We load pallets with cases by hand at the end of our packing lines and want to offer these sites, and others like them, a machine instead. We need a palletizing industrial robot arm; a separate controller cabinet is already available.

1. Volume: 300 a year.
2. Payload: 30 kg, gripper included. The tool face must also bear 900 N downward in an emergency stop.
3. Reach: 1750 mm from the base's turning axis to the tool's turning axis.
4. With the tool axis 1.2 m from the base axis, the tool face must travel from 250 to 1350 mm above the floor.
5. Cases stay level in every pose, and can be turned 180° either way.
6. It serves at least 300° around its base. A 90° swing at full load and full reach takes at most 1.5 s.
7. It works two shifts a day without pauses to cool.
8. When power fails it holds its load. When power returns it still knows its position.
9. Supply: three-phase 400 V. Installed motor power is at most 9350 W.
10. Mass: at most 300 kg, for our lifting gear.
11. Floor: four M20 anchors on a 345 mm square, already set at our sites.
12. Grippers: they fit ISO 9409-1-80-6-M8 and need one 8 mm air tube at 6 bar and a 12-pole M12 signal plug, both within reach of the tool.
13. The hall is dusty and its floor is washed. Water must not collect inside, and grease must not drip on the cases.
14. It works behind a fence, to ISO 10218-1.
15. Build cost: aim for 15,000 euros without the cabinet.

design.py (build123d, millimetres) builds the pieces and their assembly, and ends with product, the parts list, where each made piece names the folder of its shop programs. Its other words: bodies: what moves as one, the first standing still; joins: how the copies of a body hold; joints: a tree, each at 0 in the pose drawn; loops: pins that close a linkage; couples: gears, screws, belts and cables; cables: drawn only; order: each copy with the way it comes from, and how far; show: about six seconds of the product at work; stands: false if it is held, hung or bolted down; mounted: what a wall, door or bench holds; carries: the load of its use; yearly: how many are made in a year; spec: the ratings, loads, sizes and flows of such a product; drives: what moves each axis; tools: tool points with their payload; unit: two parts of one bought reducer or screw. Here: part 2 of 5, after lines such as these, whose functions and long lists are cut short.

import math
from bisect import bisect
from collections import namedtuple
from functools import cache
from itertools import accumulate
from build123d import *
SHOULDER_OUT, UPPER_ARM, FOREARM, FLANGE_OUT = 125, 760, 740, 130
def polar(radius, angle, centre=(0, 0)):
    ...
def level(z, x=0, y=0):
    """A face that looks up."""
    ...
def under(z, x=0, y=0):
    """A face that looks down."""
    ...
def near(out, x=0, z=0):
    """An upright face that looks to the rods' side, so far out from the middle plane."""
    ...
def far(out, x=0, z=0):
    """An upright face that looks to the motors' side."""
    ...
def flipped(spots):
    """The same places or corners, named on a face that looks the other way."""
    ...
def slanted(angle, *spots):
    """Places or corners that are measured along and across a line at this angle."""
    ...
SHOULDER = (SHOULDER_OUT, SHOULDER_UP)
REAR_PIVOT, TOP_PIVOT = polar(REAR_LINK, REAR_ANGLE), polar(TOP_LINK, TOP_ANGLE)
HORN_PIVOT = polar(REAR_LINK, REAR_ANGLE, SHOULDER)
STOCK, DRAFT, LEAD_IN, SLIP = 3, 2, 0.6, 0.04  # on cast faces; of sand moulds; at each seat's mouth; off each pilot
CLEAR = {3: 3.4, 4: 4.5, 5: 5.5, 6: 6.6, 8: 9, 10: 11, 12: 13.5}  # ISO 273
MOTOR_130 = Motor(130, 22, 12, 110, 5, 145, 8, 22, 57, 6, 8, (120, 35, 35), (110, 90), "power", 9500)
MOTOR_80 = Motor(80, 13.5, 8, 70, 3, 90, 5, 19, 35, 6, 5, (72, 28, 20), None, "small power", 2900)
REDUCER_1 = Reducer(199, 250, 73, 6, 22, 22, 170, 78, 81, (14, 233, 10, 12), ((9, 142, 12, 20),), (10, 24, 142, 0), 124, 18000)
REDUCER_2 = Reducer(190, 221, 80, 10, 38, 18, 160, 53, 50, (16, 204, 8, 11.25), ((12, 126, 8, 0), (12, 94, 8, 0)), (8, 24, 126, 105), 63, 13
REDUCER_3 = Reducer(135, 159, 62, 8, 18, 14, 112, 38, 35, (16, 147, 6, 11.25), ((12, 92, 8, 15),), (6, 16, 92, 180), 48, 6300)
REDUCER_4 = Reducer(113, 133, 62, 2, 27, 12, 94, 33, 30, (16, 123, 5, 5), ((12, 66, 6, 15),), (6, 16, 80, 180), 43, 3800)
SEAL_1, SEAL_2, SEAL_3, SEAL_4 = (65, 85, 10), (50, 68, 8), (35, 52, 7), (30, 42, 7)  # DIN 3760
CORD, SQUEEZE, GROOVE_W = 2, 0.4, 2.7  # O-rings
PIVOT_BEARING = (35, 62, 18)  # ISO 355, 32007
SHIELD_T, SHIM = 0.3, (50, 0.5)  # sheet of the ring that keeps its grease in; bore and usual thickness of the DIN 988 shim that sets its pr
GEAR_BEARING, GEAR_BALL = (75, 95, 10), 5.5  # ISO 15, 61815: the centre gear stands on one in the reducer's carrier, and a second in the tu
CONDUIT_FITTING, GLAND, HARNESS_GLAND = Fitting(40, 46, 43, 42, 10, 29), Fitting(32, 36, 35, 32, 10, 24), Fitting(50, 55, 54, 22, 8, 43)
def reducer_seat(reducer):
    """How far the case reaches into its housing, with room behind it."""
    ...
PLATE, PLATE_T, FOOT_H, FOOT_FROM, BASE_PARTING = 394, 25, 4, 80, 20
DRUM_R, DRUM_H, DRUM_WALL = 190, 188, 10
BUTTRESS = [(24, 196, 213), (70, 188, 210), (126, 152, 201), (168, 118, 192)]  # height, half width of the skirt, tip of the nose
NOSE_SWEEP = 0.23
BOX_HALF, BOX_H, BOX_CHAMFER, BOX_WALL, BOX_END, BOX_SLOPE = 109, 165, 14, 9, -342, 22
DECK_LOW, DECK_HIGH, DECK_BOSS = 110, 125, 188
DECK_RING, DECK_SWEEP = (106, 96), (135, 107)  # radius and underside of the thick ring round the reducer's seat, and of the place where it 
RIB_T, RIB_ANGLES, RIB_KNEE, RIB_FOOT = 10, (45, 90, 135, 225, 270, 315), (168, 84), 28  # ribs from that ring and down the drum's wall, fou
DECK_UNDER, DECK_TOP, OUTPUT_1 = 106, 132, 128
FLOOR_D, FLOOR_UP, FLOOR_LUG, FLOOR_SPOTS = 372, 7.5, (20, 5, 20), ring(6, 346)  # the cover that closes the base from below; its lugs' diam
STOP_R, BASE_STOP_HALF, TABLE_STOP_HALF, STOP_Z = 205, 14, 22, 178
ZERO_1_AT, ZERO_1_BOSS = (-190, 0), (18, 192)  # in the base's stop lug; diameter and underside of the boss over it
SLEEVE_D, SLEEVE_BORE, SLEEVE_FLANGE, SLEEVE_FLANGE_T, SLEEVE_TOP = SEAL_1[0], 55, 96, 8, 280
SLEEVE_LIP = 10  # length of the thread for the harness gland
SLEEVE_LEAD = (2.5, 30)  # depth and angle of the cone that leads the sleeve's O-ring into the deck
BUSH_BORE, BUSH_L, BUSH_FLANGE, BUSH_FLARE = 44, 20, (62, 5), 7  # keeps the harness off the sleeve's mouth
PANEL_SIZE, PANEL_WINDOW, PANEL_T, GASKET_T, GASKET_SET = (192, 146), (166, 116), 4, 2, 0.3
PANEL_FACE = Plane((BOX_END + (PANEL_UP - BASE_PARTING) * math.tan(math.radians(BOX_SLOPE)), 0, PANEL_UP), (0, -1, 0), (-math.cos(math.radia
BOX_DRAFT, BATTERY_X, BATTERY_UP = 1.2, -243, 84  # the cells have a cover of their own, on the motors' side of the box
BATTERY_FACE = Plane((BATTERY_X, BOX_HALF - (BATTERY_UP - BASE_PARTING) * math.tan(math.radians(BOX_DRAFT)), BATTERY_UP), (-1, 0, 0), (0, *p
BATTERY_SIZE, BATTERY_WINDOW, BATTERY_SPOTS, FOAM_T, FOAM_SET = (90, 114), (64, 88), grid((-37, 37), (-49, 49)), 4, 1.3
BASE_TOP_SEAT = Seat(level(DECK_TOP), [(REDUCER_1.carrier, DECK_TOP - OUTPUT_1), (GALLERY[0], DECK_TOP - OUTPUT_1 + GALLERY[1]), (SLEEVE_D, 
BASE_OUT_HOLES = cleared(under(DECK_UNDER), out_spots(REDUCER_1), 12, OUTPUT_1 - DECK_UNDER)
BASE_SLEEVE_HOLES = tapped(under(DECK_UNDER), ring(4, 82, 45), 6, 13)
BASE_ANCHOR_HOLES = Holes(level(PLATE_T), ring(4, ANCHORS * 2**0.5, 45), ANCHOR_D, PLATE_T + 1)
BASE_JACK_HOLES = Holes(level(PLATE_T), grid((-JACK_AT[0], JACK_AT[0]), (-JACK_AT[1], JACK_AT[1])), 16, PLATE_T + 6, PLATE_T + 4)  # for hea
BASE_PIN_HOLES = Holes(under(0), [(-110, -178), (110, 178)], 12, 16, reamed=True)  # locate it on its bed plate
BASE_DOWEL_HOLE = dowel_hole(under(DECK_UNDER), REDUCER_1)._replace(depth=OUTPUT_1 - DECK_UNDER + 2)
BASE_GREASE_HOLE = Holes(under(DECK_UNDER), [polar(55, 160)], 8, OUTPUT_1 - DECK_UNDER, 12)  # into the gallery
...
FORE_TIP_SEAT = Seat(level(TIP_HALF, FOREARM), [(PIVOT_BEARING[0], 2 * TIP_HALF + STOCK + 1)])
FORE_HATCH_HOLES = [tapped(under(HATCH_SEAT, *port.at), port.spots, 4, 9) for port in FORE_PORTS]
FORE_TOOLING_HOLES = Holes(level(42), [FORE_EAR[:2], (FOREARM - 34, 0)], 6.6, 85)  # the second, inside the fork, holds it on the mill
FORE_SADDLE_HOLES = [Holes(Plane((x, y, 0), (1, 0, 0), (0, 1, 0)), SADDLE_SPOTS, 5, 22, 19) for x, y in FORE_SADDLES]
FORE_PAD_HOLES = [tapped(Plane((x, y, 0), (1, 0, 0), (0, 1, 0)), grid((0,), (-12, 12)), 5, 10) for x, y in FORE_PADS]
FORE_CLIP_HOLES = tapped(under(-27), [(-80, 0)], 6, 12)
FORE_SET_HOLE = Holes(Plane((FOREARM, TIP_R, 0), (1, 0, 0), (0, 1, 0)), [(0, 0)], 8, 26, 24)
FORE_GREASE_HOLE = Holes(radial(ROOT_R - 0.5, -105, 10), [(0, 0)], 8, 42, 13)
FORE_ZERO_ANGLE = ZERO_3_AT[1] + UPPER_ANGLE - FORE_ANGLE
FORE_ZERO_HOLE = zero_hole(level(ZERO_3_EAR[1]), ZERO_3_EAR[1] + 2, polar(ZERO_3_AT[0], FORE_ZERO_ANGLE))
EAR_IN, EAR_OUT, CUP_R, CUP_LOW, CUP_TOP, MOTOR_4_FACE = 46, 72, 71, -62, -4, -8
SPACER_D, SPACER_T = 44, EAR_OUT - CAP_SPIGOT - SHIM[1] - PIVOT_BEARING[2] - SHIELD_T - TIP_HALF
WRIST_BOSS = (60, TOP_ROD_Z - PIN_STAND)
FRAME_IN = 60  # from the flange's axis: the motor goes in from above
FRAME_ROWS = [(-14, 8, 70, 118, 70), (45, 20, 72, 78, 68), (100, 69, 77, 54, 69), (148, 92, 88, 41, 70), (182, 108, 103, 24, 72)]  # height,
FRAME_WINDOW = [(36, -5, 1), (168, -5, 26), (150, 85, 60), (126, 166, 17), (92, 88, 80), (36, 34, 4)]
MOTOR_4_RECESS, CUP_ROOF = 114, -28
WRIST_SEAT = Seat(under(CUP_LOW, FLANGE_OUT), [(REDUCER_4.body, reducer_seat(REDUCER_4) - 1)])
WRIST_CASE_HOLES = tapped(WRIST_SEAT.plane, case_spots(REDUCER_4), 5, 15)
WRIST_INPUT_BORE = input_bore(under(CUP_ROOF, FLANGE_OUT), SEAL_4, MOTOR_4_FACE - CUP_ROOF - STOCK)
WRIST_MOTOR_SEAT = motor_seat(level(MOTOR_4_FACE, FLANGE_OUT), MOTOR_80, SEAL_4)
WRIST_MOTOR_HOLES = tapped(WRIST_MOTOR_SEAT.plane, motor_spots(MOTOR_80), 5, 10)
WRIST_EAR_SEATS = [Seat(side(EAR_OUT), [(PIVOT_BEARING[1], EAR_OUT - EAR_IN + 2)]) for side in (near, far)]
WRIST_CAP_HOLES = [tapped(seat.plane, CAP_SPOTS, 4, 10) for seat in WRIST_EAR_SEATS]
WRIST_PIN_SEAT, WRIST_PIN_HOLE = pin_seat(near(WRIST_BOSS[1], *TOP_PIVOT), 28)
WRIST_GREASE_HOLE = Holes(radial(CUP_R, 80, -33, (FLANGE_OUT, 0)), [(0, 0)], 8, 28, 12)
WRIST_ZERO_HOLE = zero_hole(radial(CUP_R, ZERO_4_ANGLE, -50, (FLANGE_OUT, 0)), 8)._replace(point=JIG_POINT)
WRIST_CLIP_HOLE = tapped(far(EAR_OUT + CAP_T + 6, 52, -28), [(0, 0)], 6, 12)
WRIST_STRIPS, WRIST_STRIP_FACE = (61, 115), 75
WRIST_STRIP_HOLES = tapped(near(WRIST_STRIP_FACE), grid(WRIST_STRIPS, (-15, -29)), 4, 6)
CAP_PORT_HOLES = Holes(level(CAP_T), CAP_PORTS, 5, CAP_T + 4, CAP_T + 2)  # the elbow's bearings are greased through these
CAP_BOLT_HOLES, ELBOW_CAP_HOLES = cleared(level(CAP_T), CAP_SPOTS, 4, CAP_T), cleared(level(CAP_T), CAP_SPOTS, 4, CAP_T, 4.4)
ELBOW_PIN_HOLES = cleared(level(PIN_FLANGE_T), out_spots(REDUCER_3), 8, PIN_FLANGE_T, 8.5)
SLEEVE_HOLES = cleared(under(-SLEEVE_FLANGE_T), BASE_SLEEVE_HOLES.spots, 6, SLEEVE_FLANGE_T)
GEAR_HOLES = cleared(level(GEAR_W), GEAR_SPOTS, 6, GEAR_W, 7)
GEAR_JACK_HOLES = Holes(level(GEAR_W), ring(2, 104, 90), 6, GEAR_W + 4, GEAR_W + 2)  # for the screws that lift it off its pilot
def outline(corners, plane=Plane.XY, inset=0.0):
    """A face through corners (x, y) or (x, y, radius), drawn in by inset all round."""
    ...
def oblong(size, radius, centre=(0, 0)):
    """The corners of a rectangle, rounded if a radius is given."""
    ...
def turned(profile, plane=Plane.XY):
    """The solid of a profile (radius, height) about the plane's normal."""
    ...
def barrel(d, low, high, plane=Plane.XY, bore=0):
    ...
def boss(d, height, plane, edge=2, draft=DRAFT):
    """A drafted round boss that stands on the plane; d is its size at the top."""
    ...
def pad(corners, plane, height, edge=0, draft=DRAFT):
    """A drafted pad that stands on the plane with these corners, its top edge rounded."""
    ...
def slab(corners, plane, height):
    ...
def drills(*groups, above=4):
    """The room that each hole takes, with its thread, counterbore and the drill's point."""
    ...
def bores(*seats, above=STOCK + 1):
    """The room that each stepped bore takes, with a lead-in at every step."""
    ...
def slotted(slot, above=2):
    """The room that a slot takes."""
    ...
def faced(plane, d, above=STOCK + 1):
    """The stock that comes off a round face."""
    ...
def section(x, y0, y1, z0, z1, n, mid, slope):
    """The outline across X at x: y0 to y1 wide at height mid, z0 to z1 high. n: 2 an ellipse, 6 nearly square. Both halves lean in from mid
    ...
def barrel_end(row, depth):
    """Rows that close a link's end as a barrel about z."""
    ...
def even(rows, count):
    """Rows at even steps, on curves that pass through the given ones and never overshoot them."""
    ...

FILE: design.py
def lofted(rows):
    """A smooth solid along X through even rows, with draft from their widest line."""
    beside = [(rows[max(k - 1, 0)], rows[min(k + 1, len(rows) - 1)]) for k in range(len(rows))]
    steep = [min(math.hypot(1, max(abs(b[1] - a[1]), abs(b[2] - a[2])) / (b[0] - a[0])), 4) for a, b in beside]
    return Solid.make_loft([section(*r, math.tan(math.radians(DRAFT)) * s) for r, s in zip(rows, steep)])


def link_skin(rows, start, end):
    """A link's outer body, with a barrel of these radii at each end."""
    return lofted(even(barrel_end(rows[0], start) + rows[1:-1] + barrel_end(rows[-1], -end)[::-1], 44))


def link_room(rows, wall, span):
    """The room that a core leaves in a link, over a span of its length."""
    inner = [(x, y0 + wall, y1 - wall, z0 + wall, z1 - wall, n, mid + 1) for x, y0, y1, z0, z1, n, mid in even(rows[1:-1], 120) if span[0] <= x <= span[1]]
    return lofted(even(inner, 16))


# ================================================================ castings: the outside with its stock, the cored room, the finished piece
# Where a boss or pad meets a wall, the foundry's fillet is left off
def box_section(inset, x):
    """The base's rear box, across."""
    top = BOX_HALF - (BOX_H - BASE_PARTING) * math.tan(math.radians(BOX_DRAFT))
    half = [(BOX_HALF - BOX_CHAMFER, BASE_PARTING - BOX_CHAMFER), (BOX_HALF, BASE_PARTING), (top, BOX_H - BOX_CHAMFER, 12), (top - BOX_CHAMFER, BOX_H, 12)]
    return outline(half + [(-c[0], *c[1:]) for c in half[::-1]], Plane.YZ.offset(x), inset)


@cache
def base_skin():
    half = PLATE / 2
    plate = [(half, -half, 10), (half, -75, 40), (BUTTRESS[0][2] + 3, 0, 30), (half, 75, 40), (half, half, 10), (-half, half, 10), (-half, -half, 10)]
    scallops = [(-178, -106), (-140, -116, 40), (-FOOT_FROM + 4, -half - 6), (FOOT_FROM - 12, -half - 6), (124, -130, 28), (230, -124)]
    with BuildPart() as buttress:  # skirts and nose, cut back for the anchors
        loft([outline([(-182, -w), (tip - NOSE_SWEEP * w, -w), (tip, 0, 12), (tip - NOSE_SWEEP * w, w), (-182, w)], level(z)) for z, w, tip in BUTTRESS])
        add(pad(scallops + flipped(scallops[::-1]), level(BASE_PARTING), DRUM_H - BASE_PARTING, draft=1.5), mode=Mode.INTERSECT)
    with BuildPart() as box:
        extrude(box_section(0, BOX_END - STOCK), 220, dir=(1, 0, 0))
        split(bisect_by=PANEL_FACE.offset(STOCK - 0.5), keep=Keep.BOTTOM)
    with BuildPart() as base:
        add([pad(plate, level(BASE_PARTING), PLATE_T - BASE_PARTING, 2.5), pad(flipped(plate), under(BASE_PARTING), BASE_PARTING + STOCK)])
        for size in ((2 * FOOT_FROM, 2 * PLATE), (2 * PLATE, 2 * FOOT_FROM)):  # four feet are left
            add(pad(oblong(size, 6), level(-STOCK), STOCK + FOOT_H, draft=20), mode=Mode.SUBTRACT)
        wall = Edge.make_spline([Vector(DRUM_R - lean, 0, z) for lean, z in ((0, BASE_PARTING), (1.8, 100), (4, DRUM_H))])
        revolve(Face(Wire([wall, *Wire.make_polygon([wall @ 1, (0, 0, DRUM_H), (0, 0, BASE_PARTING), wall @ 0], close=False).edges()])), Axis.Z)
        add([buttress.part, box.part])
        add(pad(oblong((38, 2 * BASE_STOP_HALF), 3, (-STOP_R + 4, 0)), level(BOX_H - 2), DRUM_H - BOX_H + 2, 1, 1))
        cup = DRUM_R - 4 - DRUM_WALL  # the turntable's boss turns in here
        add(turned([(DECK_BOSS / 2 - 1, DRUM_H + 1), (DECK_BOSS / 2 - 1, DECK_TOP + STOCK), (DECK_BOSS / 2, DECK_HIGH, 4), (cup - 1.5, DECK_HIGH, 5), (cup + 1, DRUM_H + 1)]), mode=Mode.SUBTRACT)
        add(barrel(DECK_BOSS, DECK_TOP + STOCK, DRUM_H + 1), mode=Mode.SUBTRACT)
    return base.part


@cache
def base_room():
    """At the working tilting moment of 2450 N m the deck and its ribs bear under 45 MPa, half of what the iron stands reversed for ever."""
    inner = DRUM_R - DRUM_WALL
    with BuildPart() as box:
        extrude(box_section(BOX_WALL, BOX_END), 220, dir=(1, 0, 0))
        split(bisect_by=PANEL_FACE.offset(-14), keep=Keep.BOTTOM)
        add(barrel(2 * DRUM_R - 4, DECK_LOW - 8, DRUM_H), mode=Mode.SUBTRACT)
        add(barrel(2 * inner - 20, 0, DRUM_H), mode=Mode.SUBTRACT)
    with BuildPart() as room:
        low, hole = DECK_UNDER - STOCK, SLEEVE_D / 2 - STOCK
        deck = [(inner - 1.5, DECK_LOW, 12), (*DECK_SWEEP, 40), (*DECK_RING, 10), (DECK_BOSS / 2, DECK_RING[1], 3), (DECK_BOSS / 2 - 2, low)]
        add(turned([(0, -STOCK - 1), (inner + 1, -STOCK - 1), *deck, (hole, low), (hole, DECK_TOP + STOCK + 1), (0, DECK_TOP + STOCK + 1)]))
        rib = [(DECK_RING[0] - 6, DECK_LOW + 1), (DECK_RING[0] - 6, DECK_RING[1] + 1), (*RIB_KNEE, 30), (inner + 1, RIB_FOOT), (inner + 4, RIB_FOOT), (inner + 4, DECK_LOW + 1)]
        add([slab(rib, Plane.XZ.offset(-RIB_T / 2), RIB_T).rotate(Axis.Z, angle) for angle in RIB_ANGLES], mode=Mode.SUBTRACT)
        add([box.part, slab(oblong(PANEL_WINDOW, 10), PANEL_FACE.offset(-18), 18 + STOCK), slab(oblong(BATTERY_WINDOW, 6), BATTERY_FACE.offset(-BOX_WALL - 1), BOX_WALL + 2)])
        d, foot, top = FLOOR_LUG
        add([barrel(d, foot, top, level(0, *spot)) for spot in FLOOR_SPOTS], mode=Mode.SUBTRACT)
    return room.part


def make_base():
    depth, angle = SLEEVE_LEAD
    with BuildPart() as base:
        add(base_skin())
        add(base_room(), mode=Mode.SUBTRACT)
        split(bisect_by=Plane.XY)
        split(bisect_by=PANEL_FACE, keep=Keep.BOTTOM)
        add([faced(level(DECK_TOP), DECK_BOSS + 8), faced(under(DECK_UNDER), DECK_BOSS - 4), faced(under(FLOOR_UP), FLOOR_D + 2, FLOOR_UP + 1)], mode=Mode.SUBTRACT)
        add(bores(BASE_TOP_SEAT), mode=Mode.SUBTRACT)
        add(turned([(0, 0), (SLEEVE_D / 2 + depth * math.tan(math.radians(angle)), 0), (SLEEVE_D / 2, depth), (0, depth)], level(DECK_UNDER)), mode=Mode.SUBTRACT)
        add(drills(BASE_OUT_HOLES, BASE_DOWEL_HOLE, BASE_SLEEVE_HOLES, BASE_GREASE_HOLE, BASE_ANCHOR_HOLES, BASE_JACK_HOLES, BASE_PIN_HOLES, BASE_TOOLING_HOLES, BASE_DRAIN_HOLE, BASE_ZERO_HOLE,
                   BASE_FLOOR_HOLES, BASE_PANEL_HOLES, BASE_BATTERY_HOLES, *BASE_BUFFER_HOLES, BASE_EARTH_HOLE), mode=Mode.SUBTRACT)
    return base.part


def column_corners(fronts):
    """The turntable's column, seen from the side."""
    low, knee, top = zip(fronts, COLUMN_HEIGHTS)
    return [(-156, low[1], 9), (*low, 9), (*knee, 90), (*top, 30), (top[0] + 16, 480, 10), (-6, 480, 9), (-36, 462, 10), (-100, 320, 14), (-156, 318, 10)]


@cache
def table_disc():
    """Rim, deck and the gear case over the base reducer."""
    low, boss_r = TABLE_FACE - STOCK, REDUCER_1.flange / 2 + 4
    return turned([(0, low), (boss_r, low), (boss_r + 1, 208, 5), (204, 204, 4), (206, RIM_LOW), (215, RIM_LOW), (RIM_R, 199, 4), (RIM_R, 207, 4), (212, 214, 8),
                   (128, 224, 10), (112, 240, 10), (106, TABLE_TOP - 4, 8), (82, TABLE_TOP), (0, TABLE_TOP)])


@cache
def table_housing():
    """The round housing of the shoulder reducer, with its front cheek and the two motor pads."""
    cheek = [(172, 210, 4), (197, 210, 4), (200, 315, 90), (265, 490, 90), (258, 560, 8), (226, 560, 6), (226, 450, 40), (172, 325, 60)]
    with BuildPart() as housing:
        add(turned([(0, -HOUSING_BACK), (HOUSING_R + 2, -HOUSING_BACK, 3), (HOUSING_R + 2.5, 0), (HOUSING_R, HOUSING_FACE, 4), (0, HOUSING_FACE)], near(0, *SHOULDER)))
        loft([outline(cheek, near(-1), 0), outline(cheek[:3] + [(262, 485, 90), (258, 520, 8), (232, 520, 6)] + cheek[6:], near(-46), 3)])
        add(pad(flipped(GUSSET), far(1), GUSSET_T, 2))
        add(boss(GUSSET_DRAIN[0], GUSSET_T, near(-1 - GUSSET_T, *GUSSET_DRAIN[1:]), 0), mode=Mode.SUBTRACT)
        add(pad(oblong((MOTOR_2_PAD,) * 2, 12), far(0, *SHOULDER), MOTOR_2_FACE + STOCK))
        x, y = MOTOR_1_AT
        motor_pad = [(x - 72, 212, 2), (x + 72, 212, 2), (x + 72, MOTOR_1_FACE + 7, 7), (x - 72, MOTOR_1_FACE + 7, 7)]
        add(pad(flipped(motor_pad), far(y - 69), 137, draft=1.5))
        add(boss(PINION_SUMP[0], 214 - PINION_FLOOR + PINION_SUMP[1], under(214, x, y), 4))
    return housing.part


def stop_block(corners, low, high):
    """A block that a buffer of the upper arm meets, between two planes."""
    return pad(corners, near(low, *SHOULDER), high - low, draft=1.2)


@cache
def table_skin():
    fronts = COLUMN_FRONTS[-1][2]
    with BuildPart() as table:
        loft([outline(column_corners(front), near(out), inset) for out, inset, front in COLUMN_FRONTS])
        loft([outline(column_corners(fronts), near(0)), outline(column_corners(fronts), near(-4), 2)])
        belly = [[(c[0], low if c[1] == JUNCTION[0][1] else c[1] + 5 * (c[1] == JUNCTION[-1][1]), c[2]) for c in JUNCTION] for low in (JUNCTION[0][1], 216, 212)]
        loft([outline(corners, near(out), inset) for corners, out, inset in zip(belly, (JUNCTION_FACE + STOCK, 194, 60), (0, -0.5, -3.3))], ruled=True)
        add([table_disc(), table_housing(), stop_block(FRONT_STOP, 62, HOUSING_FACE + 2), stop_block(REAR_STOP, 0, HOUSING_FACE + 2)])
        add(pad(oblong((70, 26), 11, (122, 226)), near(60), 90, 3))  # rib beside the junction box
        add(pad(oblong((16, 30), 3, (108, 366)), near(WEB_FACE - 6), 18, 1.5))  # pad on the column's web
        add(pad([(-26, 452, 3), (-6, 440, 3), (6, 470, 3), (-12, 474, 3)], near(WEB_FACE - 8), 14, 1.5))  # boss on the column's shoulder
        add(pad(oblong((22, 2 * TABLE_STOP_HALF), 4, (STOP_R, 0)), under(206), 206 - TABLE_FACE + STOCK, 1))
        add(boss(ZERO_1_BOSS[0], 206 - ZERO_1_BOSS[1], under(206, *ZERO_1_AT), 1))
        ear = oblong((CLIP_EAR_W, CLIP_ZS[1] - CLIP_ZS[0] + CLIP_EAR_W), 10, (CLIP_X, sum(CLIP_ZS) / 2))
        add([pad(flipped(ear), far(0), CLIP_FACE, 1.5), pad(ear, near(0), 10, 2)])
    return table.part


@cache
def column_room():
    """The column is open toward the motors."""
    with BuildPart() as room:
        sections = [(WEB_FACE - WEB_WALL, 13, COLUMN_FRONTS[0][2]), *[(out - 4, 13, front) for out, _, front in COLUMN_FRONTS[2:4]], (-24, 12, COLUMN_FRONTS[-1][2])]
        loft([outline([(c[0], min(c[1], 470) - 10 * (c[1] == COLUMN_HEIGHTS[0]), c[2] + 8) for c in column_corners(front)[:5]] + [(-32, 470, 20), (-100, 320, 14), (-156, 318, 20)], near(out), inset) for out, inset, front in sections], ruled=True)
        add([table_disc(), table_housing(), pad(flipped(HAUNCH), far(-WEB_FACE), WEB_FACE - HAUNCH_FACE, 2)], mode=Mode.SUBTRACT)
    return room.part.solids().sort_by(SortBy.VOLUME)[-1]


@cache
def gear_room():
    with BuildPart() as room:
        seat, hole, step = REDUCER_1.body / 2 - STOCK, SLEEVE_D / 2, TABLE_FACE + reducer_seat(REDUCER_1)
        add(turned([(0, TABLE_FACE - STOCK - 1), (seat, TABLE_FACE - STOCK - 1), (seat, step + 4, 3), (seat - 2, GEAR_ROOF + 13, 6), (60, GEAR_ROOF + 13, 5), (56, GEAR_ROOF - 2), (hole + 8, GEAR_ROOF - 2), (hole + 1, TABLE_TOP - 8), (hole, MOTOR_1_FACE + 10), (0, MOTOR_1_FACE + 10)]))
        add(turned([(0, PINION_FLOOR), (18, PINION_FLOOR, 5), (33, PINION_FLOOR + 15, 5), (35, MOTOR_1_FACE + 10), (0, MOTOR_1_FACE + 10)], level(0, *MOTOR_1_AT)))
    return room.part


def belly_room():
    """Cored out from below, under the junction box."""
    corners = [(*polar(radius, angle), 9 if angle != 260 else 100) for radius, angle in ((143, 234), (185, 234), (202, 260), (185, 286), (143, 286), (157, 260))]
    return pad(corners, level(200), 38, 3)


@cache
def table_pockets():
    """The shoulder's grease room and the junction box, which the mould forms."""
    seat, step, hole = REDUCER_2.body / 2 - STOCK, HOUSING_FACE - TABLE_SEAT_2.steps[1][1], SEAL_2[1] / 2 - 7
    grease = turned([(0, -14), (hole + 0.6, -14), (hole, 0), (hole + 0.6, GREASE_FLOOR), (seat - 10, GREASE_FLOOR, 8), (seat - 2, step + 2), (seat, HOUSING_FACE + 1), (0, HOUSING_FACE + 1)], near(0, *SHOULDER))
    corners = [(-132, 247, 6), (65, 247, 6), (76, 278, 10), (98, 290, 8), (100, 305, 6), (27, 323, 6), (-10, 286, 6), (-132, 286, 6)]
    with BuildPart() as junction:
        loft([outline(corners, near(JUNCTION_FACE + STOCK + 1)), outline(corners, near(WEB_FACE + 1), 3)])
        add(table_disc(), mode=Mode.SUBTRACT)
    return [grease, junction.part]


HORN_PAD = oblong((HORN_FOOT[1] - HORN_FOOT[0] + 30, 130), 10, (HORN_PIVOT[0] + (HORN_FOOT[0] + HORN_FOOT[1]) / 2 - 5, -165))
MOTOR_1_PAD = oblong((170, 168), 10, (MOTOR_1_AT[0], MOTOR_1_AT[1] + 13))
MOTOR_2_CUT = oblong((MOTOR_2_PAD + 14,) * 2, 20)


def make_turntable():
    with BuildPart() as table:
        add(table_skin())
        add([column_room(), gear_room(), belly_room(), *table_pockets()], mode=Mode.SUBTRACT)
        add([faced(under(TABLE_FACE), REDUCER_1.flange + 20), faced(under(TABLE_FACE, STOP_R), 60), faced(under(GEAR_ROOF), 124), slab(oblong((300, 140), 10, (-15, 287)), near(JUNCTION_FACE), STOCK + 1)], mode=Mode.SUBTRACT)
        add([slab(HORN_PAD, level(HORN_SEAT), 12), slab(MOTOR_1_PAD, level(MOTOR_1_FACE), 10), slab(MOTOR_2_CUT, TABLE_MOTOR_2_SEAT.plane, STOCK + 1)], mode=Mode.SUBTRACT)
        add(bores(TABLE_SEAT_1, TABLE_GEAR_SEAT, TABLE_MOTOR_1_SEAT, TABLE_SEAT_2, TABLE_INPUT_BORE, TABLE_MOTOR_2_SEAT, above=1), mode=Mode.SUBTRACT)
        add(drills(TABLE_CASE_1_HOLES, TABLE_MOTOR_1_HOLES, TABLE_CASE_2_HOLES, TABLE_MOTOR_2_HOLES, TABLE_COVER_HOLES, TABLE_HORN_HOLES, TABLE_DOWEL_HOLES,
                   TABLE_TOOLING_HOLES, TABLE_HOSE_HOLE, TABLE_CLIP_HOLES, TABLE_OUTLET, *TABLE_GREASE_HOLES, TABLE_LIFT_HOLE, TABLE_SLING_HOLE, TABLE_ZERO_HOLE, TABLE_EARTH_HOLE), mode=Mode.SUBTRACT)
        add([faced(TABLE_LIFT_HOLE.plane, LIFT_SEAT), slotted(TABLE_WEEP), slotted(TABLE_KEYWAY)], mode=Mode.SUBTRACT)
    return table.part


def strip(left, right, z):
    """A face between two curves that run side by side through (x, y) places."""
    a, b = [Edge.make_spline([Vector(x, y, z) for x, y in side]) for side in (left, right)]
    return Face(Wire([a, Edge.make_line(a @ 1, b @ 1), b, Edge.make_line(b @ 0, a @ 0)]))


@cache
def horn_casting():
    x0, x1, low, height, z0, z1 = HORN_FOOT
    rear, front = [(a, y) for y, a, _ in HORN_EDGES], [(b, y) for y, _, b in HORN_EDGES]
    middle = [(x, y) for y, x in HORN_MIDDLE]

    def shifted(curve, by):
        return [(x + by, y) for x, y in curve]

    with BuildPart() as horn:
        loft([strip(shifted(rear, inset), shifted(front, -inset), z) for z, inset in ((HORN_BACK, -1.4), (HORN_FACE - 4, 0), (HORN_FACE - 2, 1.6))], ruled=True)
        for left, right, a, b in ((rear[:-1], middle, HORN_RIB, HORN_RIB / 2), (middle, front[:-1], HORN_RIB / 2, HORN_RIB)):  # two troughs leave three ribs
            ends = [lambda curve, by=by: [(curve[0][0], curve[0][1] + 4 + by), *curve[1:-1], (curve[-1][0], curve[-1][1] - by)] for by in (2.5, 0)]
            loft([strip(end(shifted(left, a + by)), end(shifted(right, -b - by)), z) for end, by, z in zip(ends, (2, -0.5), (HORN_FLOOR, HORN_FACE))], mode=Mode.SUBTRACT)
        add([boss(2 * BOSS_R, HORN_FACE + STOCK - HORN_BACK, level(HORN_BACK), 4), boss(2 * BOSS_R + 2, 4, under(HORN_BACK), 3, 6)])
        foot = oblong((x1 - x0 + 3, height + 2 * STOCK + 2), 4, ((x0 + x1) / 2, low + height / 2))
        add([pad(foot, level(HORN_BACK), z1 - HORN_BACK, 2, 1.5), pad(flipped(foot), under(HORN_BACK), HORN_BACK - z0, 2, 1.5)])
    return horn.part

def make_horn():
    x0, x1, low, height, z0, _ = HORN_FOOT
    with BuildPart() as horn:
        add(horn_casting())
        split(bisect_by=HORN_DOWEL_HOLES.plane, keep=Keep.BOTTOM)
        add(slab(oblong((x1 - x0 + 20, 10), 0, ((x0 + x1) / 2, low + height + 5)), level(z0 - 1), HORN_LEDGE - z0 + 1), mode=Mode.SUBTRACT)
        add(faced(HORN_PIN_SEAT.plane, 2 * BOSS_R + 10), mode=Mode.SUBTRACT)
        add(bores(HORN_PIN_SEAT) + drills(HORN_PIN_HOLE, HORN_BOLT_HOLES, HORN_DOWEL_HOLES), mode=Mode.SUBTRACT)
    return horn.part


def scoop(centre, r0, reach, r1, floor, depth, flare):
    """A drop-shaped hollow with a flat floor, from a circle about a joint to a smaller one so far along the arm."""
    faces = []
    for z, grown in ((floor, 0), (floor + depth, flare)):
        a, b, way = r0 + grown, r1 + grown, math.copysign(1, reach)
        angle = math.degrees(math.acos((r0 - r1) / abs(reach)))
        (ax, ay), (bx, by) = polar(a, angle), polar(b, angle, (abs(reach), 0))
        p = [Vector(centre + way * x, y, z) for x, y in ((ax, ay), (-a, 0), (ax, -ay), (bx, -by), (abs(reach) + b, 0), (bx, by))]
        faces.append(Wire([Edge.make_three_point_arc(*p[:3]), Edge.make_line(p[2], p[3]), Edge.make_three_point_arc(*p[3:]), Edge.make_line(p[5], p[0])]))
    return Solid.make_loft(faces, ruled=True)


def drafted(corners, centre, tip, root):
    """A post or lug that has these corners at its buffers' height, and grows toward its root."""
    faces = [outline(corners, level(z, *centre), math.copysign(math.tan(math.radians(POST_DRAFT)), root - tip) * (POST_HEIGHT - z)) for z in (tip, root)]
    return Solid.make_loft([face.outer_wire() for face in faces], ruled=True)


@cache
def upper_arm_skin():
    with BuildPart() as arm:
        add(link_skin(ARM_ROWS, HUB_R, HEAD_R))
        add([scoop(0, 99, 143, 42, HUB_FLOOR, 20, 12), scoop(UPPER_ARM, 78, -75, 47, HEAD_FLOOR, 50, 9)], mode=Mode.SUBTRACT)
        add(boss(HUB_SEAT_D, HUB_SEAT + STOCK + 1 - HUB_FLOOR, level(HUB_FLOOR - 1)))  # makes the floor 40 thick over the reducer's output
        add(turned([(0, 0), (HEAD_R + 15, 0, 12), (HEAD_R + 24, 50), (0, 50)], level(HEAD_FLOOR, UPPER_ARM)), mode=Mode.SUBTRACT)  # ends the two lips of the hollow in a radius
        add(turned([(0, SKIRT_FACE - STOCK), (SKIRT_R - 0.8, SKIRT_FACE - STOCK), (SKIRT_R, ARM_PARTING), (SKIRT_R - 0.6, 128, 4), (HUB_R - 10, 132), (0, 132)]))
        add(turned([(0, HEAD_FACE - STOCK), (HEAD_R - 8, HEAD_FACE - STOCK), (HEAD_R - 6, 100), (0, 100)], level(0, UPPER_ARM)))
        seat = oblong((HOOD_SIZE[0] + 4, HOOD_SIZE[1] + 4), 6, (HOOD_AT, ARM_MIDDLE))
        add([pad(seat, level(ARM_PARTING), HOOD_SEAT + STOCK - ARM_PARTING, draft=1.5), pad(flipped(seat), under(ARM_PARTING), 18, 2)])
        add(pad(oblong(HOOD_RECESS[0], 12), under(HOOD_SEAT + STOCK, HOOD_AT, ARM_MIDDLE), HOOD_RECESS[1] + STOCK, 3, 5), mode=Mode.SUBTRACT)
        lid = oblong((LID_SIZE[0] + 2, LID_SIZE[1] + 2), 10, (LID_AT, ARM_MIDDLE))
        add([pad(flipped(lid), under(ARM_PARTING), ARM_PARTING - LID_SEAT + STOCK), pad(lid, level(ARM_PARTING), 3), pad(oblong(LID_SIZE, 9, (LID_AT, ARM_MIDDLE)), level(ARM_PARTING + 3), 10, draft=35)])
        add([pad(oblong((SADDLE_PAD[0] + 3, SADDLE_PAD[1] + 3), 12, (x, ARM_MIDDLE)), level(SADDLE_PAD_TOP - 17), 17, 2, 5) for x in ARM_SADDLES])
        add(pad(oblong((LUG_SPAN[1] - LUG_SPAN[0] + 1, LUG_T + 1), 3, (sum(LUG_SPAN) / 2, 0)), under(LUG_ROOT), LUG_ROOT - LUG_TIP, 1.5, 1.1))
        add(drafted(post_corners(ARM_POST), ARM_POST.centre, POST_TIP, LUG_ROOT))
        reach, width, height = KEY_PAD
        add(pad(slanted(ARM_KEYWAY.angle, *oblong((reach - HUB_R + 4, width), 3, ((reach + HUB_R - 4) / 2, 0))), under(ARM_PARTING), height, 1))
    return arm.part


@cache
def upper_arm_room():
    with BuildPart() as room:
        add(link_room(ARM_ROWS, ARM_WALL, ARM_ROOM))
        add(scoop(0, 99 + ARM_WALL, 143, 42 + ARM_WALL, HUB_FLOOR - ARM_WALL, 30, 18), mode=Mode.SUBTRACT)
        add([pad(oblong((120, 56), 12, (165, 0)), level(95), 12, 3, 20)] + [slab(oblong((16, 110), 4, (x, ARM_MIDDLE)), level(SADDLE_PAD_TOP - 14), 14) for x in ARM_SADDLES], mode=Mode.SUBTRACT)
        add([barrel(LID_WINDOW, LID_SEAT - STOCK, ARM_PARTING, level(0, LID_AT + x, ARM_MIDDLE)) for x, _ in LID_PORTS] + [barrel(HOOD_WINDOW, 135, HOOD_SEAT - HOOD_RECESS[1], level(0, HOOD_AT, ARM_MIDDLE))])
    return room.part


def hub_room():
    (wide, low), (narrow, high) = [(d / 2 - STOCK, SKIRT_FACE + depth - STOCK) for d, depth in ARM_HUB_SEAT.steps[1:]]
    return turned([(0, SKIRT_FACE - STOCK), (wide, SKIRT_FACE - STOCK), (wide - 1, low, 3), (narrow, low, 2), (narrow - 1, high, 3), (0, high)])


def make_upper_arm():
    with BuildPart() as arm:
        add(upper_arm_skin())
        add(upper_arm_room(), mode=Mode.SUBTRACT)
        add([faced(ARM_HUB_SEAT.plane, 2 * SKIRT_R + 4), faced(ARM_HEAD_SEAT.plane, 2 * HEAD_R), faced(ARM_HUB_HOLES.plane, HUB_SEAT_D + 4)], mode=Mode.SUBTRACT)
        add([slab(oblong((HOOD_SIZE[0] + 20, HOOD_SIZE[1] + 20), 10), ARM_HOOD_HOLES.plane, STOCK + 1), slab(oblong((LID_SIZE[0] + 20, LID_SIZE[1] + 20), 10), ARM_LID_HOLES.plane, STOCK + 1)], mode=Mode.SUBTRACT)
        add(bores(ARM_HUB_SEAT, ARM_HEAD_SEAT, ARM_PIN_SEAT), mode=Mode.SUBTRACT)
        add(drills(ARM_HUB_HOLES, ARM_GREASE_HOLE, ARM_HEAD_HOLES, ARM_HOOD_HOLES, ARM_LID_HOLES, *ARM_SADDLE_HOLES, ARM_TOOLING_HOLES, *ARM_BUFFER_HOLES, *ARM_POST_HOLES, *ARM_DOWEL_HOLES, *ARM_VENT_HOLES, ARM_ZERO_HOLE), mode=Mode.SUBTRACT)
        add(slotted(ARM_KEYWAY), mode=Mode.SUBTRACT)
    return arm.part


def hood_corners(size, corner):
    """A rectangle with its corners cut off."""
    (a, b), (c, d) = (size[0] / 2, size[1] / 2), corner
    quarter = [(a, b - d, 5), (a - c, b, 5)]
    half = quarter + [(-x, y, r) for x, y, r in quarter[::-1]]
    return half + flipped(half[::-1])


HOOD_FOOT, HOOD_CROWN = hood_corners((HOOD_SIZE[0] - 2, HOOD_SIZE[1] - 2), (22, 19)), hood_corners(HOOD_TOP, (7, 6))


@cache
def hood_skin():
    with BuildPart() as hood:
        add(pad(oblong(HOOD_SIZE, 6), level(-HOOD_STOCK), HOOD_FLANGE + HOOD_STOCK, 1.5))
        loft([outline(HOOD_FOOT, level(HOOD_FLANGE - 1)), outline(HOOD_CROWN, level(HOOD_H))], ruled=True)
        fillet(hood.faces().sort_by(Axis.Z)[-1].edges(), 3)
    return hood.part


@cache
def hood_room():
    with BuildPart() as room:
        loft([outline(HOOD_FOOT, level(-HOOD_STOCK), HOOD_WALL + 1), outline(HOOD_FOOT, level(HOOD_FLANGE - 1), HOOD_WALL + 2), outline(HOOD_CROWN, level(HOOD_H - HOOD_WALL), 2)], ruled=True)
        add([boss(11, 7, under(HOOD_H - 2, *spot), 1.5, 8) for spot in SADDLE_SPOTS], mode=Mode.SUBTRACT)
    return room.part


def make_cable_hood():
    with BuildPart() as hood:
        add(hood_skin())
        add(hood_room(), mode=Mode.SUBTRACT)
        split(bisect_by=Plane.XY)
        add(drills(HOOD_BOLT_HOLES, HOOD_SADDLE_HOLES), mode=Mode.SUBTRACT)
    return hood.part


def triangle_face(z, inset):
    """Three hollow arcs, joined inside the bosses."""
    middle, arcs = Vector(-25, 110, z), []
    for points in TRIANGLE_EDGES:
        points = [Vector(x, y, z) for x, y in points]
        across = (points[2] - points[0]).normalized().cross(Vector(0, 0, 1))
        across *= math.copysign(inset, across.dot(middle - points[1]))
        arcs.append(Edge.make_three_point_arc(*(p + across for p in points)))
    return Face(Wire([edge for a, b in zip(arcs, arcs[1:] + arcs[:1]) for edge in (a, Edge.make_line(a @ 1, b @ 0))]))


@cache
def triangle_casting():
    z, x, y = TRIANGLE_PARTING, *TRIANGLE_PAD[:2]
    with BuildPart() as plate:
        loft([triangle_face(h, inset) for h, inset in ((TRIANGLE_BACK, 2.5), (TRIANGLE_BACK + 2, 0.5), (z, 0), (TRIANGLE_RIM - 2, 0.7), (TRIANGLE_RIM, 2.5))], ruled=True)
        loft([triangle_face(TRIANGLE_FACE, 11), triangle_face(TRIANGLE_RIM + 1, 7)], mode=Mode.SUBTRACT)  # leaves a rim all round
        for window in TRIANGLE_WINDOWS:
            loft([outline(window, level(h), inset) for h, inset in ((TRIANGLE_BACK, -2.5), (TRIANGLE_BACK + 2, -0.5), (z, 0), (TRIANGLE_FACE - 2, -0.5), (TRIANGLE_FACE + 1, -3.5))], ruled=True, mode=Mode.SUBTRACT)
        for at, d, (low, high) in (((0, 0), CAP_D + 1, (TRIANGLE_HUB[0] - 2, TRIANGLE_RIM + 1)), (REAR_PIVOT, 2 * BOSS_R, (REAR_BOSS[0], TRIANGLE_RIM + 1)), (TOP_PIVOT, 2 * BOSS_R, (TOP_BOSS[0] - 2, TOP_BOSS[1]))):
            add(turned([(0, low), (d / 2 - 1, low, 2), (d / 2 + 0.6, z), (d / 2, high, 2), (0, high)], level(0, *at)))
        block = oblong(TRIANGLE_PAD[2:4], 4, (x, y))
        add([pad(block, level(z), TRIANGLE_PAD[4] - z, 1.5), pad(flipped(block), under(z), z - TRIANGLE_BACK + 1, 1.5)])
        add(boss(TRIANGLE_EYE[2], 18, TRIANGLE_EYE_HOLE.plane.offset(-18), 1))
        angle, length, thickness, low = TRIANGLE_FIN
        fin = slanted(angle, *oblong((length - CAP_D / 3, thickness), 4, ((length + CAP_D / 3) / 2, 0)))
        add([drafted(post_corners(TRIANGLE_POST), TRIANGLE_POST.centre, POST_TIP, z + 3), pad(flipped(fin), under(z + 3), z + 3 - low, 2, POST_DRAFT)])
        core = PIVOT_BEARING[1] / 2 - 6
        add(turned([(0, TRIANGLE_HUB[0] - 3), (core + 2, TRIANGLE_HUB[0] - 3), (core - 1, z), (core, TRIANGLE_RIM + 2), (0, TRIANGLE_RIM + 2)]), mode=Mode.SUBTRACT)
    return plate.part


def make_triangle():
    with BuildPart() as plate:
        add(triangle_casting())
        add([faced(TRIANGLE_FRONT_SEAT.plane, CAP_D + 4, 8), faced(TRIANGLE_BACK_SEAT.plane, CAP_D + 10), faced(TRIANGLE_REAR_SEAT.plane, 2 * BOSS_R + 4, 6), faced(TRIANGLE_TOP_SEAT.plane, 2 * BOSS_R + 10)], mode=Mode.SUBTRACT)
        add(bores(TRIANGLE_FRONT_SEAT, TRIANGLE_BACK_SEAT, TRIANGLE_REAR_SEAT, TRIANGLE_TOP_SEAT, TRIANGLE_COVER_SEAT), mode=Mode.SUBTRACT)
        add(drills(TRIANGLE_CAP_HOLES, TRIANGLE_REAR_HOLE, TRIANGLE_TOP_HOLE, TRIANGLE_COVER_HOLES, TRIANGLE_PAD_HOLES, TRIANGLE_EYE_HOLE, *TRIANGLE_POST_HOLES), mode=Mode.SUBTRACT)
    return plate.part


@cache
def forearm_skin():
    x0, x1, half, top = FORE_LUG
    with BuildPart() as arm:
        add(link_skin(FORE_ROWS, ROOT_R, TIP_R))
        add(turned([(0, 5), (ROOT_R - 4, 5), (ROOT_R - 5, 48, 20), (BELL_R - 1, 60, 20), (BELL_R - 1.5, BELL_FACE, 3), (0, BELL_FACE)]))
        add([pad(oblong((MOTOR_130.frame + 4,) * 2, 20), under(-4), -MOTOR_3_FACE + STOCK - 4), boss(18, 22, under(-5, *FORE_CLIP_HOLES.spots[0]), 1)])
        loft([outline([(rear, -w, 3), (front - 3, -w, 4), (front + 1, 0, 90), (front - 3, w, 4), (rear, w, 3)], level(z)) for z, rear, front, w in ((36, x0 - 52, x1 + 2, half + 2), (top - 2, x0 - 2, x1, half), (top, x0 + 2, x1 - 2, half - 2))], ruled=True)
        add([boss(PIVOT_BEARING[0] + 13, TIP_HALF + 2 - 20, plane, 1) for plane in (level(20, FOREARM), under(-20, FOREARM))])
        a, b, reach = FORE_TAIL
        tail = [polar(BELL_R - 6, a), (*polar(reach, a), 3), (*polar(reach, b), 3), polar(BELL_R - 6, b)]
        add([drafted(tail, (0, 0), top, 0), Solid.extrude_taper(outline(tail[::-1], Plane.XY, -POST_HEIGHT * math.tan(math.radians(POST_DRAFT))), (0, 0, -8), 10)])
        add([pad(oblong([size + 4 for size in port.size], 10), under(-30, *port.at), -HATCH_SEAT + 2 - 30, draft=4) for port in FORE_PORTS])
        for places, (length, width), stock in ((FORE_SADDLES, FORE_SADDLE_PAD, 2), (FORE_PADS, FORE_PAD, 0.5)):  # pads on the top edge
            for x, y in places:
                block = oblong((length, 18), 3, (x, y - 9 + stock))
                add([pad(block, Plane.XY, width / 2, 2, 1.5), pad(flipped(block), under(0), width / 2, 2, 1.5)])
        ear = oblong((2 * FORE_EAR[2] + 2, 36), FORE_EAR[2], (FORE_EAR[0], FORE_EAR[1] + 18 - FORE_EAR[2]))
        add([pad(ear, Plane.XY, 7, 2), pad(flipped(ear), under(0), 7, 2)])
        (width, height), tip = ZERO_3_EAR, ZERO_3_AT[0] + ZERO_3_EAR[0] / 2  # the ear for the zero pin
        add(pad(slanted(FORE_ZERO_ANGLE, *oblong((tip - BELL_R + 10, width), 8, ((tip + BELL_R - 10) / 2, 0))), Plane.XY, height, 2, POST_DRAFT))
        seat, step = REDUCER_3.body / 2 - STOCK, BELL_FACE - FORE_SEAT.steps[1][1]  # the reducer's room
        add(turned([(0, FORE_FLOOR), (seat - 3, FORE_FLOOR, 10), (seat - 1, step + 2), (seat, BELL_FACE + 1), (0, BELL_FACE + 1)]), mode=Mode.SUBTRACT)
        eye = PIVOT_BEARING[0] / 2 - STOCK
        add(turned([(0, -TIP_HALF - 3), (eye, -TIP_HALF - 3), (eye - 1.5, 0), (eye, TIP_HALF + 3), (0, TIP_HALF + 3)], level(0, FOREARM)), mode=Mode.SUBTRACT)
    return arm.part


@cache
def forearm_room():
    with BuildPart() as room:
        add(link_room(FORE_ROWS, FORE_WALL, FORE_ROOM))
        add([slab(oblong((port.size[0], port.size[1] - 4), 8, port.at), level(HATCH_SEAT), 16) for port in FORE_PORTS], mode=Mode.SUBTRACT)
        add([slab(oblong((FORE_PAD_RIB[0], 2 * FORE_PAD_RIB[1]), 4, spot), level(HATCH_SEAT), -2 * HATCH_SEAT) for spot in FORE_PADS], mode=Mode.SUBTRACT)
        add([slab(oblong(port.window, 12, port.at), level(HATCH_SEAT - 2), 30) for port in FORE_PORTS])
    return room.part


def make_forearm():
    with BuildPart() as arm:
        add(forearm_skin())
        add(forearm_room(), mode=Mode.SUBTRACT)
        add([slab(oblong((MOTOR_130.frame + 8,) * 2, 16), FORE_MOTOR_SEAT.plane, 6), faced(level(TIP_HALF, FOREARM), 52), faced(under(-TIP_HALF, FOREARM), 52)], mode=Mode.SUBTRACT)
        add([slab(oblong([size + 20 for size in port.size], 10), under(HATCH_SEAT, *port.at), STOCK) for port in FORE_PORTS], mode=Mode.SUBTRACT)
        add([slab(oblong([size + 4 for size in FORE_SADDLE_PAD], 0), holes.plane, STOCK) for holes in FORE_SADDLE_HOLES], mode=Mode.SUBTRACT)
        add(bores(FORE_SEAT, FORE_INPUT_BORE, FORE_MOTOR_SEAT, FORE_TIP_SEAT), mode=Mode.SUBTRACT)
        add(drills(FORE_CASE_HOLES, FORE_MOTOR_HOLES, *FORE_HATCH_HOLES, FORE_TOOLING_HOLES, *FORE_SADDLE_HOLES, *FORE_PAD_HOLES, FORE_CLIP_HOLES, FORE_SET_HOLE, FORE_GREASE_HOLE, FORE_ZERO_HOLE), mode=Mode.SUBTRACT)
        add(slotted(FORE_WEEP), mode=Mode.SUBTRACT)
    return arm.part


def frame_section(z, rear, outer, sweep, end):
    """The wrist's frame in plan: straight along the side, then curved round the motor."""
    outside, inside = [[Vector(*polar(r, sweep * k / 2 - 90, (FLANGE_OUT, 0)), z) for k, r in enumerate(radii)] for radii in ((outer, (outer + end) / 2 + 1, end), (FRAME_IN,) * 3)]
    return Face(Wire([*Wire.make_polygon([inside[0], (rear - 1, -FRAME_IN, z), (rear + 0.05 * (outer - FRAME_IN), -outer, z), outside[0]], close=False).edges(), Edge.make_three_point_arc(*outside), Edge.make_line(outside[2], inside[2]), Edge.make_three_point_arc(*inside[::-1])]))


@cache
def wrist_casting():
    with BuildPart() as frame:
        loft([frame_section(*row) for row in FRAME_ROWS])
        loft([outline(FRAME_WINDOW, near(30), 2), outline(FRAME_WINDOW, near(130), -2)], mode=Mode.SUBTRACT)
    with BuildPart() as wrist:
        add(turned([(0, CUP_LOW - STOCK), (CUP_R - 1, CUP_LOW - STOCK), (CUP_R + 1, CUP_TOP, 2), (0, CUP_TOP)], level(0, FLANGE_OUT)))
        for side, corners in ((near, list), (far, flipped)):
            add(boss(CAP_D, EAR_OUT + STOCK - EAR_IN, side(EAR_IN), 1))
            add(pad(corners([(10, -38, 4), (FLANGE_OUT - 3, -38, 4), (FLANGE_OUT - 3, CUP_TOP - 1, 4), (10, CUP_TOP - 1, 4)]), side(EAR_IN), EAR_OUT - EAR_IN - 0.5, 2))
            add(pad(corners([(2, -31, 3), (46, -66, 3), (74, -31, 3)]), side(EAR_IN), 21, 1.5))  # gusset under the ear
        add(slab([(52, -38, 2), (90, -38, 2), (90, CUP_TOP - 2, 2), (52, CUP_TOP - 2, 2)], near(-EAR_IN - 2), 2 * EAR_IN + 4))  # root of the fork
        add([frame.part, boss(2 * BOSS_R, WRIST_BOSS[1] + STOCK - WRIST_BOSS[0], near(WRIST_BOSS[0], *TOP_PIVOT), 3, 1.5)])
        add([pad(oblong((14, 30), 4, (x, -22)), near(EAR_OUT - 4), WRIST_STRIP_FACE - EAR_OUT + 4, 1) for x in WRIST_STRIPS])
        add(boss(13, 18, WRIST_CLIP_HOLE.plane.offset(-18), 1))
        seat, step = REDUCER_4.body / 2 - STOCK, CUP_LOW + WRIST_SEAT.steps[0][1] - 2  # the reducer's room
        add(turned([(0, CUP_LOW - STOCK - 1), (seat, CUP_LOW - STOCK - 1), (seat - 1, step, 3), (seat - 10, CUP_ROOF, 4), (0, CUP_ROOF)], level(0, FLANGE_OUT)), mode=Mode.SUBTRACT)
        add(boss(MOTOR_80.spigot - 2 * STOCK, CUP_TOP - MOTOR_4_FACE + 2, under(CUP_TOP + 1, FLANGE_OUT), 0.5), mode=Mode.SUBTRACT)
        add([boss(PIVOT_BEARING[1] - 2 * STOCK - 2, EAR_OUT + STOCK + 2 - EAR_IN, side(-EAR_OUT - STOCK - 1), 0) for side in (near, far)], mode=Mode.SUBTRACT)
    return wrist.part


def make_wrist_housing():
    with BuildPart() as wrist:
        add(wrist_casting())
        add([faced(WRIST_SEAT.plane, 2 * CUP_R + 4), faced(WRIST_PIN_SEAT.plane, 2 * BOSS_R + 10), *(faced(seat.plane, CAP_D + 4) for seat in WRIST_EAR_SEATS)], mode=Mode.SUBTRACT)
        add(faced(WRIST_MOTOR_SEAT.plane, MOTOR_4_RECESS, CUP_TOP - MOTOR_4_FACE + 1), mode=Mode.SUBTRACT)
        add(bores(WRIST_SEAT, WRIST_INPUT_BORE, WRIST_MOTOR_SEAT, *WRIST_EAR_SEATS, WRIST_PIN_SEAT), mode=Mode.SUBTRACT)
        add(drills(WRIST_CASE_HOLES, WRIST_MOTOR_HOLES, *WRIST_CAP_HOLES, WRIST_PIN_HOLE, WRIST_STRIP_HOLES, WRIST_GREASE_HOLE, WRIST_ZERO_HOLE, WRIST_CLIP_HOLE), mode=Mode.SUBTRACT)
    return wrist.part


# ================================================================ turned pieces: a profile (radius, height), then holes, teeth and flats
def chamfered(profile, size=LEAD_IN):
    """The same profile with the corners marked "c" broken."""
    points = []
    for k, corner in enumerate(profile):
        here = Vector(*corner[:2])
        if corner[2:] == ("c",):
            points += [tuple(round(v, 3) for v in here + (Vector(*other[:2]) - here).normalized() * size)[:2] for other in (profile[k - 1], profile[(k + 1) % len(profile)])]
        else:
            points.append(corner)
    return points


def half_section(profile):
    return outline(profile, Plane.XZ)


SLEEVE_L, SLEEVE_GROOVE = SLEEVE_TOP - DECK_UNDER, (10, GROOVE_W, CORD - SQUEEZE)  # the groove's start, width and depth
SLEEVE_R = (SLEEVE_D - SLIP) / 2
SLEEVE_PROFILE = chamfered([(HARNESS_GLAND.thread / 2, -SLEEVE_FLANGE_T, "c"), (SLEEVE_FLANGE / 2, -SLEEVE_FLANGE_T, "c"), (SLEEVE_FLANGE / 2, 0), (SLEEVE_R, 0), (SLEEVE_R, SLEEVE_L, "c"), (SLEEVE_BORE / 2, SLEEVE_L, "c"),
                            (SLEEVE_BORE / 2, SLEEVE_LIP - SLEEVE_FLANGE_T), (HARNESS_GLAND.thread / 2, SLEEVE_LIP - SLEEVE_FLANGE_T)], 1.5)


def make_cable_sleeve():
    start, width, depth = SLEEVE_GROOVE
    with BuildPart() as sleeve:
        revolve(half_section(SLEEVE_PROFILE), Axis.Z)
        add(barrel(SLEEVE_D + 2, start, start + width, bore=SLEEVE_D - 2 * depth), mode=Mode.SUBTRACT)
        add(drills(SLEEVE_HOLES), mode=Mode.SUBTRACT)
    return sleeve.part


BUSH_R = SLEEVE_BORE / 2 + 0.05
BUSH_PROFILE = chamfered([(BUSH_BORE / 2 + BUSH_FLARE / 2, -BUSH_L), (BUSH_R, -BUSH_L, "c"), (BUSH_R, 0), (BUSH_FLANGE[0] / 2, 0), (BUSH_FLANGE[0] / 2, BUSH_FLANGE[1], "c"),
                          (BUSH_BORE / 2 + BUSH_FLARE / 2, BUSH_FLANGE[1]), (BUSH_BORE / 2, BUSH_FLANGE[1] - BUSH_FLARE), (BUSH_BORE / 2, BUSH_FLARE - BUSH_L)], 1)


def make_cable_bush():
    with BuildPart() as bush:
        revolve(half_section(BUSH_PROFILE), Axis.Z)
    return bush.part


def toothed(teeth):
    """The face of an involute wheel, pressure angle 20 degrees, with a tooth on +x."""
    pitch = MODULE * teeth / 2
    base, tip, root = pitch * math.cos(math.radians(20)), pitch + MODULE, pitch - 1.25 * MODULE

    def half_angle(r):
        roll = math.acos(min(base / r, 1))
        return math.degrees((math.pi * MODULE / 2 - BACKLASH / 2) / (2 * pitch) + math.tan(math.radians(20)) - math.radians(20) - math.tan(roll) + roll)

    radii, edges = [root + (tip - root) * k / 5 for k in range(6)], []
    for k in range(teeth):
        at = 360 * k / teeth
        up, down = [[Vector(*polar(r, at + side * half_angle(r))) for r in radii] for side in (-1, 1)]
        edges += [Edge.make_spline(up), Edge.make_three_point_arc(up[-1], polar(tip, at), down[-1]), Edge.make_spline(down[::-1])]
        edges.append(Edge.make_three_point_arc(down[0], polar(root, at + 180 / teeth), polar(root, at + 360 / teeth - half_angle(root))))
    return Face(Wire(edges))


GEAR_R, GEAR_HUB, GEAR_L = MODULE * (GEAR_TEETH + 2) / 2, GEAR_BEARING[0] / 2 + 0.01, GEAR_W + GEAR_SHOULDER + GEAR_BEARING[2]
GEAR_PROFILE = chamfered([(GEAR_PILOT / 2, 0, "c"), (GEAR_R, 0), (GEAR_R, GEAR_W), (GEAR_HUB + 3.5, GEAR_W), (GEAR_HUB + 3.5, GEAR_W + GEAR_SHOULDER), (GEAR_HUB, GEAR_W + GEAR_SHOULDER),
                          (GEAR_HUB, GEAR_L, "c"), (GEAR_BORE / 2, GEAR_L, "c"), (GEAR_BORE / 2, GEAR_PILOT_L), (GEAR_PILOT / 2, GEAR_PILOT_L)])

def make_centre_gear():
    with BuildPart() as gear:
        extrude(toothed(GEAR_TEETH), GEAR_W, dir=(0, 0, 1))
        add(barrel(2 * GEAR_HUB + 10, GEAR_W, GEAR_L))
        add(turned([(r + (r == GEAR_R), z) for r, z in GEAR_PROFILE]), mode=Mode.INTERSECT)
        add(drills(GEAR_HOLES, GEAR_JACK_HOLES), mode=Mode.SUBTRACT)
    return gear.part


PINION_R, KEY_DEPTH = MODULE * (PINION_TEETH + 2) / 2, 2.8  # DIN 6885
PINION_PROFILE = chamfered([(MOTOR_130.shaft / 2, 0, "c"), (PINION_HUB / 2, 0, "c"), (PINION_HUB / 2, PINION_L - PINION_W), (PINION_R, PINION_L - PINION_W), (PINION_R, PINION_L), (MOTOR_130.shaft / 2, PINION_L, "c")])


def keyway(motor, low, high, depth=KEY_DEPTH, play=0.0):
    return slab(oblong((motor.shaft / 2 + depth, motor.key - play), 0, ((motor.shaft / 2 + depth) / 2, 0)), level(low), high - low)


END_WASHER_PROFILE = chamfered([(CLEAR[8] / 2, 0), (END_WASHER[0] / 2, 0), (END_WASHER[0] / 2, END_WASHER[1], "c"), (CLEAR[8] / 2, END_WASHER[1])])


def make_end_washer():
    with BuildPart() as washer:
        revolve(half_section(END_WASHER_PROFILE), Axis.Z)
    return washer.part


def make_pinion():
    with BuildPart() as pinion:
        extrude(level(PINION_L - PINION_W) * toothed(PINION_TEETH), PINION_W, dir=(0, 0, 1))
        add(barrel(PINION_HUB + 2, 0, PINION_L - PINION_W))
        add(turned([(r + (r == PINION_R), z) for r, z in PINION_PROFILE]), mode=Mode.INTERSECT)
        add(keyway(MOTOR_130, 0, PINION_L), mode=Mode.SUBTRACT)
    return pinion.part


PIN_BASE, JOURNAL_R = HEAD_FLOOR - PIN_FLANGE_T, PIVOT_BEARING[0] / 2 + 0.005  # k5
JOURNAL_LOW = BEARING_LOW - SHIELD_T - PIN_BASE
ELBOW_PIN_THREAD = (NUT_LOW - PIN_BASE - 1, NUT_LOW - PIN_BASE + LOCK_NUT[2] + 3)
ELBOW_PIN_RELIEF = ELBOW_PIN_THREAD[0] - RELIEF_W + 1
ELBOW_PIN_PROFILE = chamfered([(0, 0), ((PIN_FLANGE - SLIP) / 2, 0, "c"), ((PIN_FLANGE - SLIP) / 2, PIN_FLANGE_T, "c"), (PIN_SHOULDER / 2, PIN_FLANGE_T), (PIN_SHOULDER / 2, JOURNAL_LOW),
                               (JOURNAL_R, JOURNAL_LOW), (JOURNAL_R, ELBOW_PIN_RELIEF, "c"), (LOCK_NUT[0] / 2, ELBOW_PIN_RELIEF), (LOCK_NUT[0] / 2, ELBOW_PIN_THREAD[1], "c"), (0, ELBOW_PIN_THREAD[1])], 1)


def relief(d, pitch, low):
    """The groove that a thread runs out in."""
    return barrel(d + 0.2, low, low + RELIEF_W, bore=d - 1.6 * pitch)


def make_elbow_pin():
    with BuildPart() as pin:
        revolve(half_section(ELBOW_PIN_PROFILE), Axis.Z)
        add([relief(LOCK_NUT[0], LOCK_PITCH, ELBOW_PIN_RELIEF), *drills(ELBOW_PIN_HOLES)], mode=Mode.SUBTRACT)
    return pin.part


SHAFT_HALF, SHAFT_R = EAR_OUT - CAP_SPIGOT, PIVOT_BEARING[0] / 2 - 0.005
WRIST_SHAFT_PROFILE = chamfered([(0, -SHAFT_HALF), (SHAFT_R, -SHAFT_HALF, "c"), (SHAFT_R, SHAFT_HALF, "c"), (0, SHAFT_HALF)], 1)


def make_wrist_shaft():
    with BuildPart() as shaft:
        revolve(half_section(WRIST_SHAFT_PROFILE), Axis.Z)
    return shaft.part


SPACER_PROFILE = chamfered([(PIVOT_BEARING[0] / 2 + 0.1, 0), (SPACER_D / 2, 0), (SPACER_D / 2, SPACER_T, "c"), (PIVOT_BEARING[0] / 2 + 0.1, SPACER_T, "c")], 0.5)


def make_spacer():
    with BuildPart() as spacer:
        revolve(half_section(SPACER_PROFILE), Axis.Z)
    return spacer.part


CAP_PILOT = (PIVOT_BEARING[1] - SLIP) / 2
CAP_PROFILE = chamfered([(0, 0), (CAP_POCKET / 2 + 1.5, 0), (CAP_POCKET / 2 + 1.5, -CAP_SPIGOT), (CAP_PILOT, -CAP_SPIGOT, "c"), (CAP_PILOT, 0), (CAP_D / 2, 0), (CAP_D / 2, CAP_T, "c"), (0, CAP_T)])


def make_bearing_cap():
    with BuildPart() as cap:
        revolve(half_section(CAP_PROFILE), Axis.Z)
        add(drills(CAP_BOLT_HOLES), mode=Mode.SUBTRACT)
    return cap.part


def make_elbow_cap():
    with BuildPart() as cap:
        revolve(half_section(CAP_PROFILE), Axis.Z)
        add(drills(ELBOW_CAP_HOLES, CAP_PORT_HOLES), mode=Mode.SUBTRACT)
    return cap.part


PIN_R, PIN_SEAT_END = (PIN_D - SLIP / 2) / 2, PIN_COLLAR[1] + BALL_W - 0.5
ROD_PIN_PROFILE = chamfered([(0, -PIN_STUB), (STUB_THREAD / 2, -PIN_STUB, "c"), (STUB_THREAD / 2, -PIN_PILOT + 0.5), (PIN_R, -PIN_PILOT + 0.5, "c"), (PIN_R, 0), (PIN_COLLAR[0] / 2, 0), (PIN_COLLAR[0] / 2, PIN_COLLAR[1], "c"),
                             (PIN_R, PIN_COLLAR[1]), (PIN_R, PIN_SEAT_END, "c"), (PIN_THREAD / 2, PIN_SEAT_END), (PIN_THREAD / 2, PIN_END, "c"), (0, PIN_END)], 1)
PIN_RELIEFS = (-PIN_PILOT + 0.5 - RELIEF_W, PIN_SEAT_END)


def flats(across, low, high):
    """What two spanner flats take off a round."""
    return [slab(oblong((60, 10), 0, (0, side * (across / 2 + 5))), level(low), high - low) for side in (-1, 1)]
